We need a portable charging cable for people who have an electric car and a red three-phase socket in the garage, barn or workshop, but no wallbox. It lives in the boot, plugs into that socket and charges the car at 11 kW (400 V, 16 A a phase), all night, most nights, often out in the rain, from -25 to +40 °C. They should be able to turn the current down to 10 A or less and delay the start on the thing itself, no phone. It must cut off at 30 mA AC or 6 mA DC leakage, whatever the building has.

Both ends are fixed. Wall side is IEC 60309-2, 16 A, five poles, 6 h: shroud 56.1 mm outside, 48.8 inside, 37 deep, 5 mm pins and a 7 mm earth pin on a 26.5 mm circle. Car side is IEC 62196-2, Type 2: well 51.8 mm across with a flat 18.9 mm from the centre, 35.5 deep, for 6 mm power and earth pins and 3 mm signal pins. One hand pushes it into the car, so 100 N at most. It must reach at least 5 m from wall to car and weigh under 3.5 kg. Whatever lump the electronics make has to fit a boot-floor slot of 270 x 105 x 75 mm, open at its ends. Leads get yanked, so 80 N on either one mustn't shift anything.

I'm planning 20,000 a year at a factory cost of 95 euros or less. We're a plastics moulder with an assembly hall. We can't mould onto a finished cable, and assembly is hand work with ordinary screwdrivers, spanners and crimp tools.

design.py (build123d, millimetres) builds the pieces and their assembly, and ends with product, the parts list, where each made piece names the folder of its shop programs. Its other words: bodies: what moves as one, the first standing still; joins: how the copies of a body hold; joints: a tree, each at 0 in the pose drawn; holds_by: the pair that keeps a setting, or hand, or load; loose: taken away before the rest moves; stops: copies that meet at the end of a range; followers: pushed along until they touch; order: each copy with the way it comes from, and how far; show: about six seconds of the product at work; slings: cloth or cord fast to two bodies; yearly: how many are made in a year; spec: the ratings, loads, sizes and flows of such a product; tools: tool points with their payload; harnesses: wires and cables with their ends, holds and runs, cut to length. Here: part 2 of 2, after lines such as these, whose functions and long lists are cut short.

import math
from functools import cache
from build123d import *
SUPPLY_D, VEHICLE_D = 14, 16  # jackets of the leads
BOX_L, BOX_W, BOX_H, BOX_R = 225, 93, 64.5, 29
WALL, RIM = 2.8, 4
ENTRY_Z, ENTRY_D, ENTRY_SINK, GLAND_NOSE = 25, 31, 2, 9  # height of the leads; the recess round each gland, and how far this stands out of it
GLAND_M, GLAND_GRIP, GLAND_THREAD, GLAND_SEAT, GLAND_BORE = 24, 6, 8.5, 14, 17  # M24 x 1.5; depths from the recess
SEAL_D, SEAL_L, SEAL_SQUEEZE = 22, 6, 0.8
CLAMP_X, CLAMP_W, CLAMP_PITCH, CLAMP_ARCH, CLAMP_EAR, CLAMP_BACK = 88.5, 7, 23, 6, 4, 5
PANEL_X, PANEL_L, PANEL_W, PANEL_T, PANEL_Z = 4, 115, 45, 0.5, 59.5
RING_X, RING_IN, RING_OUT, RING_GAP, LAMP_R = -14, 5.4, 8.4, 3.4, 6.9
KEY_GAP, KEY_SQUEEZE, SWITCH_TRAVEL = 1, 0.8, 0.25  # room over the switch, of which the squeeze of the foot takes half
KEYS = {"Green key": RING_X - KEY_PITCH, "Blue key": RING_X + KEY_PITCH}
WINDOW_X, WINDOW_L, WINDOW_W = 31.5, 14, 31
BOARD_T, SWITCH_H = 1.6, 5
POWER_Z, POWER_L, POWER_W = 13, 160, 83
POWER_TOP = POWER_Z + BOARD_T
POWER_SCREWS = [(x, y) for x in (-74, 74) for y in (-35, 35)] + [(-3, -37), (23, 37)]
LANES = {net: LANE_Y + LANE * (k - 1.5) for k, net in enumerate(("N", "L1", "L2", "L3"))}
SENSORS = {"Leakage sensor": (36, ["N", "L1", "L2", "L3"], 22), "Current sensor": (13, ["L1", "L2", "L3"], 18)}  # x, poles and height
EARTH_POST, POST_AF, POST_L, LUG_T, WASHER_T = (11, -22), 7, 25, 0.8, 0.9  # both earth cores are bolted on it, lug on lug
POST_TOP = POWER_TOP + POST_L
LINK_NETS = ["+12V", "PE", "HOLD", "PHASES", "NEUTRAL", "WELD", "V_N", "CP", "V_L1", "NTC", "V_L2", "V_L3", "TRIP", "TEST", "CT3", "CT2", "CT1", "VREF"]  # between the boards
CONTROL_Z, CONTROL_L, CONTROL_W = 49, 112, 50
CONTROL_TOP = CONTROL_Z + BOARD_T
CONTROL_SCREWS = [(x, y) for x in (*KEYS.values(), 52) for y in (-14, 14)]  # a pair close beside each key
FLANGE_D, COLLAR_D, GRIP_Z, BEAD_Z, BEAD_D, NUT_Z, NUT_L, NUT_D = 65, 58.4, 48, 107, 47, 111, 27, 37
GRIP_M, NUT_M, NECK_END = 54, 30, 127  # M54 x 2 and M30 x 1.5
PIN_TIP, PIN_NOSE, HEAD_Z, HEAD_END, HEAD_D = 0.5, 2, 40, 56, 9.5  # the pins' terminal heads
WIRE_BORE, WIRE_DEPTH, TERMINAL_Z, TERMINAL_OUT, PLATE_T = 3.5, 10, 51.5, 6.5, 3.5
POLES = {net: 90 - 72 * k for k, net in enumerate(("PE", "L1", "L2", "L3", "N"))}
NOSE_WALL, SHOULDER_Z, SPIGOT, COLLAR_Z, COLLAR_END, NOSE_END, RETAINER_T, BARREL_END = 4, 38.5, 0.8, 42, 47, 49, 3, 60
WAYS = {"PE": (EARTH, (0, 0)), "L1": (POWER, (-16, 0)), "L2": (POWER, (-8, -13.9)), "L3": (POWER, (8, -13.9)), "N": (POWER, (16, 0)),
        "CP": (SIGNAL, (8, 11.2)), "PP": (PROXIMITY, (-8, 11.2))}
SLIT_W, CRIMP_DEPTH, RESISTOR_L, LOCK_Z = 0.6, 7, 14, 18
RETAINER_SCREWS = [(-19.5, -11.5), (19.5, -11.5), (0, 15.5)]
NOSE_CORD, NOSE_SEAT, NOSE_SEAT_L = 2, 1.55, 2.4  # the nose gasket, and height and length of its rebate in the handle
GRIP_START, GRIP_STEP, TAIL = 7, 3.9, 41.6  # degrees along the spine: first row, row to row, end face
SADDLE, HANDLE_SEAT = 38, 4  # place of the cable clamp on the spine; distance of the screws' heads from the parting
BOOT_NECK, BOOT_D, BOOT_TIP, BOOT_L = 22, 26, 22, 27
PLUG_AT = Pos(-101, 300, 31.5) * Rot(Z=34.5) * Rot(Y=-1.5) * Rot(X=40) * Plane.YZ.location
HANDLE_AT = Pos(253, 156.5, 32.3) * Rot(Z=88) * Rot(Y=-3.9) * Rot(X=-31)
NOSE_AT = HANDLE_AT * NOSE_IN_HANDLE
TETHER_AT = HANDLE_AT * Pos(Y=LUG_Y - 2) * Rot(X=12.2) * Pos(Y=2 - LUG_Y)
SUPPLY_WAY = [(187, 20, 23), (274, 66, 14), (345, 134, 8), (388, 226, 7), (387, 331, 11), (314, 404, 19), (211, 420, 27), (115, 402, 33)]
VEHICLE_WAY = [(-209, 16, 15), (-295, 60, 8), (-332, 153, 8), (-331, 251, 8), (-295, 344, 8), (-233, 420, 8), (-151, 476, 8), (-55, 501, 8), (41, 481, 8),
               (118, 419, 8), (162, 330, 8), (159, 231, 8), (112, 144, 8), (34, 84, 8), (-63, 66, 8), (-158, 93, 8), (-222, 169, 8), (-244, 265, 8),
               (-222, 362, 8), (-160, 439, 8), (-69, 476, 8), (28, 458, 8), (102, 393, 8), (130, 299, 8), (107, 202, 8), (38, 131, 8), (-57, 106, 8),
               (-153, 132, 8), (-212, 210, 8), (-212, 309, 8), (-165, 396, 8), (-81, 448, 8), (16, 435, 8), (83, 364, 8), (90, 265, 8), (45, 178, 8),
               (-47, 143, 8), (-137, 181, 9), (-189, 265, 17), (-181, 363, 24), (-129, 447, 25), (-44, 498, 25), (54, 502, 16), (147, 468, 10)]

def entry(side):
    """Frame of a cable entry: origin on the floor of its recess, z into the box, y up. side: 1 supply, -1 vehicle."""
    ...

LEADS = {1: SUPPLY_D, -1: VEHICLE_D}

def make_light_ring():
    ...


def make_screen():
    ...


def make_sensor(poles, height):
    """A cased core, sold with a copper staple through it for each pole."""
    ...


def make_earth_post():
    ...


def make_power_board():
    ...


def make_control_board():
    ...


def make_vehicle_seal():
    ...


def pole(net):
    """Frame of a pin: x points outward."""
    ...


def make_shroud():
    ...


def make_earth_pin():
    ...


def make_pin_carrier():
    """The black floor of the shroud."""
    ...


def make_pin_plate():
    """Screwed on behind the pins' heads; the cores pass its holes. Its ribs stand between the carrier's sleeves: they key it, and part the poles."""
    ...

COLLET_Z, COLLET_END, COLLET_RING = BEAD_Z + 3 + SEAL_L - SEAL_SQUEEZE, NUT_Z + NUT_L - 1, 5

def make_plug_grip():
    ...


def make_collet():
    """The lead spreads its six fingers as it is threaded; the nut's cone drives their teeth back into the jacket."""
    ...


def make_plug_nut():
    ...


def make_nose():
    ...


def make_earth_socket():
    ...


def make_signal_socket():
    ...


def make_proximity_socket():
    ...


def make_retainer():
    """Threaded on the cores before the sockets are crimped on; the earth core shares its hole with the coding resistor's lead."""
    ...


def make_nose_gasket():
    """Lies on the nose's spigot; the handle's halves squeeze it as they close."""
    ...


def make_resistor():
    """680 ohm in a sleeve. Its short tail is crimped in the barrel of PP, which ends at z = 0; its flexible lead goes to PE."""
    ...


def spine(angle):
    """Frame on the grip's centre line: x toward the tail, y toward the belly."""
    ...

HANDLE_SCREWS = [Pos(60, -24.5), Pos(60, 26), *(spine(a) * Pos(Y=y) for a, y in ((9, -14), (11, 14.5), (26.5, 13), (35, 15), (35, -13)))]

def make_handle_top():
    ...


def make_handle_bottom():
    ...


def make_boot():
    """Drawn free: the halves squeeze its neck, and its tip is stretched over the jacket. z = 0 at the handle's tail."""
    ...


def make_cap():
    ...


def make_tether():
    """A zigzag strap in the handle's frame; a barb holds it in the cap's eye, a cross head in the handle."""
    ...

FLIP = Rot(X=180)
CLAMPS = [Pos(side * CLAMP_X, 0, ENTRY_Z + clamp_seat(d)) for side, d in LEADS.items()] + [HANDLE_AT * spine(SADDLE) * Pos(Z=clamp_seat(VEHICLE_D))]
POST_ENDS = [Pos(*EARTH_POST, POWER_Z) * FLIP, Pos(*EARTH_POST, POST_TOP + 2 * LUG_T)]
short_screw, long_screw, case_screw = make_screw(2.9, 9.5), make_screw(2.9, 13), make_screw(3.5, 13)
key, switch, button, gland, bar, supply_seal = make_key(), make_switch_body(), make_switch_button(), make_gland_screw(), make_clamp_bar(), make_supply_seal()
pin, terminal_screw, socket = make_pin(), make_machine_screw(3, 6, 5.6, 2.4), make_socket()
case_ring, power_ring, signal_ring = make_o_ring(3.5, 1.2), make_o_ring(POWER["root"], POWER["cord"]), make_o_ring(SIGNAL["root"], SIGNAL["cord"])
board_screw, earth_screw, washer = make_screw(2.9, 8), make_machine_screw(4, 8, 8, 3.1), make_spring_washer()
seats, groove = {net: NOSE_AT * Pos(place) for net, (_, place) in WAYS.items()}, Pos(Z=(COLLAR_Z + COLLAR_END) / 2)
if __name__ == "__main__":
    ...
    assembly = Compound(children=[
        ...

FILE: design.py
        Pos(RING_X, 0, PANEL_Z) * make_light_ring(),  # Light ring-1
        Pos(KEYS["Green key"], 0, CONTROL_TOP) * key,  # Green key-1
        Pos(KEYS["Blue key"], 0, CONTROL_TOP) * key,  # Blue key-1
        *[Pos(x, 0, CONTROL_TOP) * switch for x in KEYS.values()],  # Switch body
        *[Pos(x, 0, CONTROL_TOP) * button for x in KEYS.values()],  # Switch button
        Pos(WINDOW_X, 0, CONTROL_TOP) * make_screen(),  # Screen-1
        Pos(Z=CONTROL_Z) * make_control_board(),  # Control board-1
        Pos(Z=POWER_Z) * make_power_board(),  # Power board-1
        Pos(SENSORS["Leakage sensor"][0], 0, POWER_TOP) * make_sensor(*SENSORS["Leakage sensor"][1:]),  # Leakage sensor-1
        Pos(SENSORS["Current sensor"][0], 0, POWER_TOP) * make_sensor(*SENSORS["Current sensor"][1:]),  # Current sensor-1
        Pos(*EARTH_POST, POWER_TOP) * make_earth_post(),  # Earth post-1
        *[place * washer for place in POST_ENDS],  # Earth washer
        *[place * Pos(Z=WASHER_T) * earth_screw for place in POST_ENDS],  # Earth screw
        *[Pos(x, y, POWER_TOP) * board_screw for x, y in POWER_SCREWS],  # Board screw
        *[Pos(x, y, CONTROL_Z) * FLIP * board_screw for x, y in CONTROL_SCREWS],  # Board screw
        *[entry(side) * gland for side in LEADS],  # Gland screw
        entry(1) * Pos(Z=GLAND_SEAT - SEAL_L + SEAL_SQUEEZE / 2) * supply_seal,  # Supply seal-1
        entry(-1) * Pos(Z=GLAND_SEAT - SEAL_L + SEAL_SQUEEZE / 2) * make_vehicle_seal(),  # Vehicle seal-1
        *[place * bar for place in CLAMPS],  # Clamp bar
        *[place * Pos(0, s * CLAMP_PITCH / 2, CLAMP_EAR) * long_screw for place in CLAMPS for s in (-1, 1)],  # Clamp screw
        PLUG_AT * make_shroud(),  # Shroud-1
        PLUG_AT * pole("PE") * make_earth_pin(),  # Earth pin-1
        *[PLUG_AT * pole(net) * pin for net in POLES if net != "PE"],  # Line pin
        *[PLUG_AT * pole(net) * Pos(TERMINAL_OUT, 0, TERMINAL_Z) * Rot(Y=90) * terminal_screw for net in POLES],  # Terminal screw
        PLUG_AT * make_pin_carrier(),  # Pin carrier-1
        PLUG_AT * make_pin_plate(),  # Pin plate-1
        PLUG_AT * Pos(Z=HEAD_END + PLATE_T) * long_screw,  # Carrier screw-1
        PLUG_AT * make_plug_grip(),  # Plug grip-1
        PLUG_AT * Pos(Z=COLLET_Z - SEAL_L + SEAL_SQUEEZE / 2) * supply_seal,  # Supply seal-2
        PLUG_AT * make_collet(),  # Collet-1
        PLUG_AT * make_plug_nut(),  # Plug nut-1
        NOSE_AT * make_nose(),  # Nose-1
        seats["PE"] * make_earth_socket(),  # Earth socket-1
        *[seats[net] * socket for net in POLES if net != "PE"],  # Power socket
        seats["CP"] * make_signal_socket(),  # Signal socket-1
        seats["PP"] * make_proximity_socket(),  # Proximity socket-1
        *[seats[net] * groove * power_ring for net in POLES],  # Power ring
        *[seats[net] * groove * signal_ring for net in ("CP", "PP")],  # Signal ring
        NOSE_AT * make_retainer(),  # Retainer-1
        *[NOSE_AT * Pos(x, y, NOSE_END + RETAINER_T) * short_screw for x, y in RETAINER_SCREWS],  # Retainer screw
        seats["PP"] * Pos(Z=BARREL_END) * make_resistor(),  # Coding resistor-1
        NOSE_AT * Pos(Z=SHOULDER_Z + NOSE_SEAT_L / 2) * make_nose_gasket(),  # Nose gasket-1
        HANDLE_AT * make_handle_bottom(),  # Handle bottom-1
        HANDLE_AT * make_handle_top(),  # Handle top-1
        *[HANDLE_AT * place * Pos(Z=-HANDLE_SEAT) * FLIP * long_screw for place in HANDLE_SCREWS],  # Handle screw
        HANDLE_AT * spine(TAIL) * Rot(Y=90) * make_boot(),  # Boot-1
        NOSE_AT * make_cap(),  # Cap-1
        TETHER_AT * make_tether(),  # Tether-1
    ])


def made(folder, material, finish, **more):
    return {"folder": folder, "material": material, "finish": finish, **more}


def thread(male, d, pitch, start, end):
    return {"male": male, "d": d, "pitch": pitch, "from": list(start), "to": list(end)}


def at(place, *point):
    return list((place * Pos(*point)).position)


def way(place, *direction):
    return list((place * Pos(*direction)).position - place.position)


def copies(name, last, first=1):
    return [f"{name}-{k}" for k in range(first, last + 1)]


def put(names, place=Pos(), direction=(0, 0, 1), travel=60):
    return {"put": names, "from": way(place, *direction), "travel": travel}


def on_axis(place, z):
    return {"at": at(place, 0, 0, z), "along": way(place, 0, 0, 1)}


def grip_axis(angle):
    """Frame in the handle's grip, z toward the tail."""
    return HANDLE_AT * spine(angle) * Rot(Y=90)


DOWN = (0, 0, -1)
PINS = dict(zip(POLES, ["Earth pin-1", *copies("Line pin", 4)]))
SOCKETS = dict(zip(WAYS, ["Earth socket-1", *copies("Power socket", 4), "Signal socket-1", "Proximity socket-1"]))
CORES = {"PE": "green-yellow", "L1": "brown", "L2": "black", "L3": "grey", "N": "blue"}
AMPS = {"PE": 0, "L1": 16, "L2": 16, "L3": 16, "N": 0}  # a single-phase car loads L1 and N instead, so three cores at most
BOX_STRIP, PLUG_STRIP, HANDLE_STRIP = 77, 98, 14  # where the jackets end: x in the box, z in the plug, degrees along the spine
OVER_RELAYS = 43  # height of the wires that cross the power board


def earth_lug(side, z):
    return {"on": "Earth post-1", "by": "ring M4", "at": [*EARTH_POST, z], "out": [side, 0, 0], "row": [0, 0, 1]}


INPUTS = {"PE": "earth.1", **{net: f"in.{k}" for k, net in enumerate(LANES, 1)}}
supply_lead = {
    "name": "Supply lead", "after": "Gland screw-1",
    "ends": {"box": {"by": "strip", "at": [BOX_STRIP, 0, ENTRY_Z], "along": [1, 0, 0]}, "plug": {"by": "strip", **on_axis(PLUG_AT, PLUG_STRIP)},
             "in": {"board": "Power board-1", "ref": "J1"}, "earth": earth_lug(1, POST_TOP),
             **{net: {"on": PINS[net], "by": "ferrule", "at": at(PLUG_AT * pole(net), 0, 0, HEAD_END), "out": way(PLUG_AT, 0, 0, 1)} for net in POLES}},
    "holds": {"clamp": {"by": "Clamp bar-1", "at": [CLAMP_X, 0, ENTRY_Z], "along": [1, 0, 0]}, "collet": {"by": "Collet-1", **on_axis(PLUG_AT, COLLET_END - 2)}},
    "runs": [{"via": ["in", 15, "box"], "cover": "sleeve"}, ["earth", 85, [45, -28, OVER_RELAYS], [68, -12, OVER_RELAYS], "box"],
             ["box", CLAMP_X - BOX_STRIP, "clamp", 910, [BOX_L / 2, 0, ENTRY_Z], *map(list, SUPPLY_WAY), "collet", COLLET_END - 2 - PLUG_STRIP, "plug"],
             *[["plug", 50 if net == "PE" else 42, net] for net in POLES]],
    "cables": [{"kind": "5x2.5 cable", "d": SUPPLY_D, "from": "box", "to": "plug", "cores": [[net, net, net, CORES[net], AMPS[net]] for net in POLES]}],
    "wires": [wire for net, terminal in INPUTS.items() for wire in ([net, terminal, f"box.{net}", f"2.5 mm2 {CORES[net]}", AMPS[net]],
                                                                    [net, f"plug.{net}", f"{net}.1", f"2.5 mm2 {CORES[net]}", AMPS[net]])],
}
OUTPUTS = {"PE": "earth.1", **{net: f"out.{4 - k}" for k, net in enumerate(LANES)}}
VEHICLE_CORES = [(net, net if net == "PE" else net + "_OUT", OUTPUTS[net], "2.5 mm2", CORES[net], AMPS[net]) for net in POLES] + [("CP", "CP", "pilot.2", "0.5 mm2", "white", 0.01)]
vehicle_lead = {
    "name": "Vehicle lead", "after": "Gland screw-2",
    "ends": {"box": {"by": "strip", "at": [-BOX_STRIP, 0, ENTRY_Z], "along": [-1, 0, 0]}, "handle": {"by": "strip", **on_axis(grip_axis(HANDLE_STRIP), 0)},
             "out": {"board": "Power board-1", "ref": "J2"}, "pilot": {"board": "Power board-1", "ref": "J3"}, "earth": earth_lug(-1, POST_TOP + LUG_T),
             "coding": {"on": "Coding resistor-1", "by": "lead", "after": "Retainer-1", "at": at(NOSE_AT, *WAYS["PP"][1], BARREL_END + RESISTOR_L), "out": way(NOSE_AT, 0, 0, 1)},
             **{pin: {"on": SOCKETS[pin], "drawn": SOCKETS[pin], "by": "crimp contact 1", "at": at(NOSE_AT, *WAYS[pin][1], BARREL_END), "out": way(NOSE_AT, 0, 0, 1)} for pin, *_ in VEHICLE_CORES}},
    "holds": {"clamp": {"by": "Clamp bar-2", "at": [-CLAMP_X, 0, ENTRY_Z], "along": [-1, 0, 0]}, "saddle": {"by": "Clamp bar-3", **on_axis(grip_axis(SADDLE), 0)}},
    "runs": [{"via": ["out", 15, "box"], "cover": "sleeve"}, ["pilot", 40, "box"], ["earth", 105, [-45, -26, OVER_RELAYS], [-68, -20, 38], "box"],
             ["box", CLAMP_X - BOX_STRIP, "clamp", 4550, [-BOX_L / 2, 0, ENTRY_Z], *map(list, VEHICLE_WAY), at(grip_axis(TAIL), 0, 0, BOOT_L), "saddle", 84, "handle"],
             *[["handle", 80 if pin == "PE" else 70, pin] for pin, *_ in VEHICLE_CORES], ["PE", 45, "coding"]],
    "cables": [{"kind": "5x2.5+0.5 cable", "d": VEHICLE_D, "from": "box", "to": "handle",
                "cores": [[net, pin, pin, f"{colour} {size}", amps] for pin, net, _, size, colour, amps in VEHICLE_CORES]}],
    "wires": [["PE", "PE.1", "coding.1", "0.5 mm2 green-yellow", 0.01],
              *[wire for pin, net, terminal, size, colour, amps in VEHICLE_CORES for wire in ([net, terminal, f"box.{pin}", f"{size} {colour}", amps],
                                                                                              [net, f"handle.{pin}", f"{pin}.1", f"{size} {colour}", amps])]],
}
board_link = {
    "name": "Board link", "after": "Gasket-1",
    "ends": {"power": {"board": "Power board-1", "ref": "J4"}, "control": {"board": "Control board-1", "ref": "J1"}},
    "holds": {"wall": {"by": "glue", "on": "Base-1", "at": [-55, BOX_W / 2 - RIM - 3.3, 35], "along": [0, 0, 1]}},  # below the seam; the slack lies on the relays' cases
    "runs": [{"via": ["power", 14, "wall", 100, [-35, 28, OVER_RELAYS], [-12, 14, OVER_RELAYS], "control"], "cover": "sleeve"}],
    "wires": [[net, f"power.{k}", f"control.{k}", "AWG28 " + {1: "red", 2: "black"}.get(k, "white"), 0.15] for k, net in enumerate(LINK_NETS, 1)],
}

BLACK, RED = "#1c1c1f plastic", "#f03c1e plastic"
product = {
    "name": "Portable EV charging cable, 3 x 16 A",
    "yearly": 20000,
    "pieces": {
        "Base": made("base", "PC-ABS V0", BLACK, threads=[thread(False, GLAND_M, 1.5, at(entry(s), 0, 0, 0), at(entry(s), 0, 0, GLAND_THREAD)) for s in LEADS]),
        "Cover": made("cover", "PC-ABS V0", BLACK),
        "Gasket": made("gasket", "silicone", "grey rubber"),
        "Face panel": made("face_panel", "PC", "#08080a plastic"),
        "Window": made("window", "PC", "clear"),
        "Light ring": made("light_ring", "PC", "#f4eef0 plastic"),
        "Green key": made("key", "silicone", "#5fdcae rubber"),
        "Blue key": made("key", "silicone", "#a9e2ea rubber"),
        "Control board": made("control_board", "FR4", "green"),
        "Power board": made("power_board", "FR4", "green"),
        "Gland screw": made("gland_screw", "PA6 V0", BLACK, threads=[thread(True, GLAND_M, 1.5, (0, 0, 0), (0, 0, GLAND_GRIP))]),
        "Supply seal": made("supply_seal", "rubber EPDM", "black rubber"),
        "Vehicle seal": made("vehicle_seal", "rubber EPDM", "black rubber"),
        "Clamp bar": made("clamp_bar", "PA6-GF30 V0", BLACK),
        "Shroud": made("shroud", "PA6 V0", RED, threads=[thread(False, GRIP_M, 2, (0, 0, GRIP_Z), (0, 0, HEAD_Z))]),
        "Earth pin": made("earth_pin", "brass C360", "nickel"),
        "Line pin": made("line_pin", "brass C360", "nickel"),
        "Pin carrier": made("pin_carrier", "PA6-GF30 V0", BLACK),
        "Pin plate": made("pin_plate", "PA6-GF30 V0", BLACK),
        "Plug grip": made("plug_grip", "PA6 V0", RED, threads=[thread(True, GRIP_M, 2, (0, 0, GRIP_Z), (0, 0, HEAD_Z)), thread(True, NUT_M, 1.5, (0, 0, NUT_Z), (0, 0, NECK_END))]),
        "Collet": made("collet", "PA6 V0", BLACK),
        "Plug nut": made("plug_nut", "PA6 V0", "#dedade plastic", threads=[thread(False, NUT_M, 1.5, (0, 0, NUT_Z), (0, 0, COLLET_END - 4))]),
        "Nose": made("nose", "PA6-GF30 V0", BLACK),
        "Earth socket": made("earth_socket", "phosphor bronze", "silver"),
        "Power socket": made("power_socket", "phosphor bronze", "silver"),
        "Signal socket": made("signal_socket", "phosphor bronze", "silver"),
        "Proximity socket": made("proximity_socket", "phosphor bronze", "silver"),
        "Retainer": made("retainer", "PA6-GF30 V0", BLACK),
        "Nose gasket": made("nose_gasket", "silicone", "black rubber"),
        "Handle bottom": made("handle_bottom", "PC-ABS V0", BLACK),
        "Handle top": made("handle_top", "PC-ABS V0", BLACK),
        "Boot": made("boot", "TPE", "black rubber"),
        "Cap": made("cap", "TPE", "#2c2b30 rubber"),
        "Tether": made("tether", "TPE", "#2c2b30 rubber"),
        "Switch body": {"bought": "tactile switch 6 x 6 x 5, surface mount, 1.6 N", "material": "pa6", "finish": "black plastic", "grams": 0.25},
        "Switch button": {"bought": "tactile switch 6 x 6 x 5, surface mount, 1.6 N", "material": "pom", "finish": "grey plastic", "grams": 0.034},
        "Screen": {"bought": "backlit graphic LCD module 128 x 48, I2C, 3.3 V 0.1 W", "material": "glass", "finish": "#3d5d73 plastic", "grams": 5},
        "Leakage sensor": {"bought": "residual current sensor with four primaries, 30 mA AC and 6 mA DC, 12 V", "material": "pa6", "finish": "black plastic", "grams": 25},
        "Current sensor": {"bought": "three-phase current transformer with primaries, 3 x 20 A, 2000:1", "material": "pa6", "finish": "blue plastic", "grams": 20},
        "Coding resistor": {"bought": "metal film resistor 680 ohm 0.5 W, sleeved, with stranded leads", "material": "ceramic", "finish": "#5b8fc7 paint", "grams": 0.5},
        "Earth post": {"bought": "hexagon standoff M4 x 25, female-female, 7 across flats, brass", "material": "brass", "finish": "nickel", "grams": 7,
                       "threads": [thread(False, 4, 0.7, (0, 0, z), (0, 0, POST_L / 2)) for z in (0, POST_L)]},
        "Earth washer": {"bought": "spring lock washer M4, DIN 127 B, 4.1 x 7.6 x 0.9", "material": "zinc steel", "finish": "zinc steel", "grams": 0.19},
        "Earth screw": {"bought": "ISO7045 M4x8"},
        "Case screw": {"bought": "TAPPING 3.5x13", "material": "stainless steel 304", "finish": "stainless steel"},
        "Board screw": {"bought": "TAPPING 2.9x8"},
        "Clamp screw": {"bought": "TAPPING 2.9x13"},
        "Carrier screw": {"bought": "TAPPING 2.9x13"},
        "Retainer screw": {"bought": "TAPPING 2.9x9.5"},
        "Handle screw": {"bought": "TAPPING 2.9x13", "material": "stainless steel 304", "finish": "stainless steel"},
        "Terminal screw": {"bought": "ISO7045 M3x6"},
        "Screw ring": {"bought": "ORING 3.5x1.2", "material": "silicone"},
        "Power ring": {"bought": "ORING 8x1.5", "material": "silicone"},
        "Signal ring": {"bought": "ORING 5x1", "material": "silicone"},
    },
    "bodies": {"frame": ["Base-1"], "green key": ["Green key-1"], "blue key": ["Blue key-1"], "switch 1": ["Switch button-1"], "switch 2": ["Switch button-2"], "cap": ["Cap-1"]},
    "joins": [["Face panel-1", "Cover-1", "glue"], ["Window-1", "Cover-1", "glue"], ["Light ring-1", "Cover-1", "glue"],
              ["Plug grip-1", "Shroud-1", "glue"],  # thread lock, so that no hand opens the plug
              ["Handle top-1", "Handle bottom-1", "glue"],  # sealant on the whole parting; the screws carry the load
              *[[name, "Control board-1", "solder"] for name in ("Switch body-1", "Switch body-2", "Screen-1")],
              *[[f"{name}-1", "Power board-1", "solder"] for name in SENSORS],
              ["Coding resistor-1", SOCKETS["PP"], "crimp"]],
    "joints": [*[{"name": body, "type": "slide", "on": "frame", "moves": body, "at": [x, 0, CONTROL_TOP + SWITCH_H], "axis": [0, 0, -1], "range": [0, travel]}
                 for k, (name, x) in enumerate(KEYS.items(), 1)  # a key's foot stays, and only its button moves on the web
                 for body, travel in ((name.lower(), KEY_GAP + SWITCH_TRAVEL), (f"switch {k}", SWITCH_TRAVEL))],
               {"name": "cap", "type": "slide", "on": "frame", "moves": "cap", "at": at(NOSE_AT, 0, 0, 0), "axis": way(NOSE_AT, *DOWN), "range": [0, SHOULDER_Z + 4], "loose": True,
                "holds_by": ["Cap-1", "Nose-1"]}],
    "followers": [{"joint": f"switch {k}", "between": [f"Switch button-{k}", f"{name}-1"], "toward": -1} for k, name in enumerate(KEYS, 1)],
    "stops": [{"joint": f"switch {k}", "at": SWITCH_TRAVEL, "between": [f"Switch button-{k}", f"Switch body-{k}"]} for k in (1, 2)],
    "slings": [["Tether-1", "frame", "cap"]],  # a moulded zigzag that unfolds and springs back
    "harnesses": [supply_lead, vehicle_lead, board_link],
    "order": [  # glands, seals, grip, collet, nut, boot and retainer are threaded on the leads first, and the sockets crimped on before they enter the nose
        {"put": ["Base-1"]},
        {"group": "power", "steps": [{"put": ["Power board-1"]}, put([f"{name}-1" for name in SENSORS]), put(["Earth post-1"]),
                                     put(["Earth washer-1"], direction=DOWN), put(["Earth screw-1"], direction=DOWN)]},
        put(["@power"]), put(copies("Board screw", 6)),
        put(["Supply seal-1"], entry(1), DOWN), put(["Vehicle seal-1"], entry(-1), DOWN), put(["Gland screw-2"], entry(-1), DOWN), put(["Gland screw-1"], entry(1), DOWN),
        put(copies("Clamp bar", 2)), put(copies("Clamp screw", 4)), put(["Earth washer-2"]), put(["Earth screw-2"]),
        {"group": "insert", "steps": [{"put": ["Pin carrier-1"]}, put(list(PINS.values()), PLUG_AT, travel=70), put(["Pin plate-1"], PLUG_AT), put(["Carrier screw-1"], PLUG_AT)]},
        put(["@insert"], PLUG_AT), *[put([f"Terminal screw-{k}"], PLUG_AT * pole(net), (1, 0, 0), 20) for k, net in enumerate(POLES, 1)],
        put(["Shroud-1"], PLUG_AT, DOWN), put(["Plug grip-1"], PLUG_AT), put(["Supply seal-2"], PLUG_AT), put(["Collet-1"], PLUG_AT), put(["Plug nut-1"], PLUG_AT),
        {"group": "sockets", "steps": [{"put": list(SOCKETS.values())}, put(copies("Power ring", 5) + copies("Signal ring", 2), NOSE_AT), put(["Coding resistor-1"], NOSE_AT)]},
        {"group": "nose", "steps": [{"put": ["Nose-1"]}, put(["Nose gasket-1"], NOSE_AT), put(["@sockets"], NOSE_AT), put(["Retainer-1"], NOSE_AT), put(copies("Retainer screw", 3), NOSE_AT)]},
        put(["Handle bottom-1"], HANDLE_AT), put(["@nose"], HANDLE_AT), put(["Boot-1"], HANDLE_AT), put(["Tether-1"], HANDLE_AT), put(["Clamp bar-3"], HANDLE_AT),
        put(copies("Clamp screw", 6, 5), HANDLE_AT), put(["Handle top-1"], HANDLE_AT), put(copies("Handle screw", 7), HANDLE_AT, DOWN), put(["Cap-1"], NOSE_AT, DOWN),
        {"group": "display", "steps": [{"put": ["Control board-1"]}, put(copies("Switch body", 2) + copies("Switch button", 2)), put(["Screen-1"]), put(["Green key-1", "Blue key-1"])]},
        {"group": "lid", "steps": [{"put": ["Cover-1"]}, put(["Window-1", "Light ring-1"]), put(["Face panel-1"]), put(["@display"], direction=DOWN),
                                   put(copies("Board screw", 12, 7), direction=DOWN)]},
        put(["Gasket-1"]), put(copies("Screw ring", 6)), put(["@lid"]), put(copies("Case screw", 6), direction=DOWN),
    ],
    "show": [{"move": {"cap": SHOULDER_Z + 4}, "seconds": 1.5}, {"light": True, "seconds": 1},
             *[{"move": {key: depth}, "seconds": 0.4} for key in ("blue key", "green key") for depth in (KEY_GAP + SWITCH_TRAVEL, 0)], {"move": {"cap": 0}, "seconds": 1.5}],
    "spec": {"volts": 400, "amps": 16, "hz": 50, "ka": 1.5, "watts_lost": 9, "ip": 44, "grams": 3050,  # watts in the box alone; IP of the plug, the lowest; grams with 1950 of leads
             "mates": [["Shroud-1", "CEE 16 5 plug"], ["Nose-1", "type 2 female"]],
             "swap": {"pull": way(PLUG_AT, 0, 0, 1), "grip": "Plug grip-1", "live": False, "tools": False},
             "loads": [{"on": anchor, "newtons": 100, "way": pull} for anchor, pull in zip([*copies("Clamp bar", 3), "Collet-1"],
                       ([1, 0, 0], [-1, 0, 0], way(grip_axis(SADDLE), 0, 0, 1), way(PLUG_AT, 0, 0, 1)))]},
}
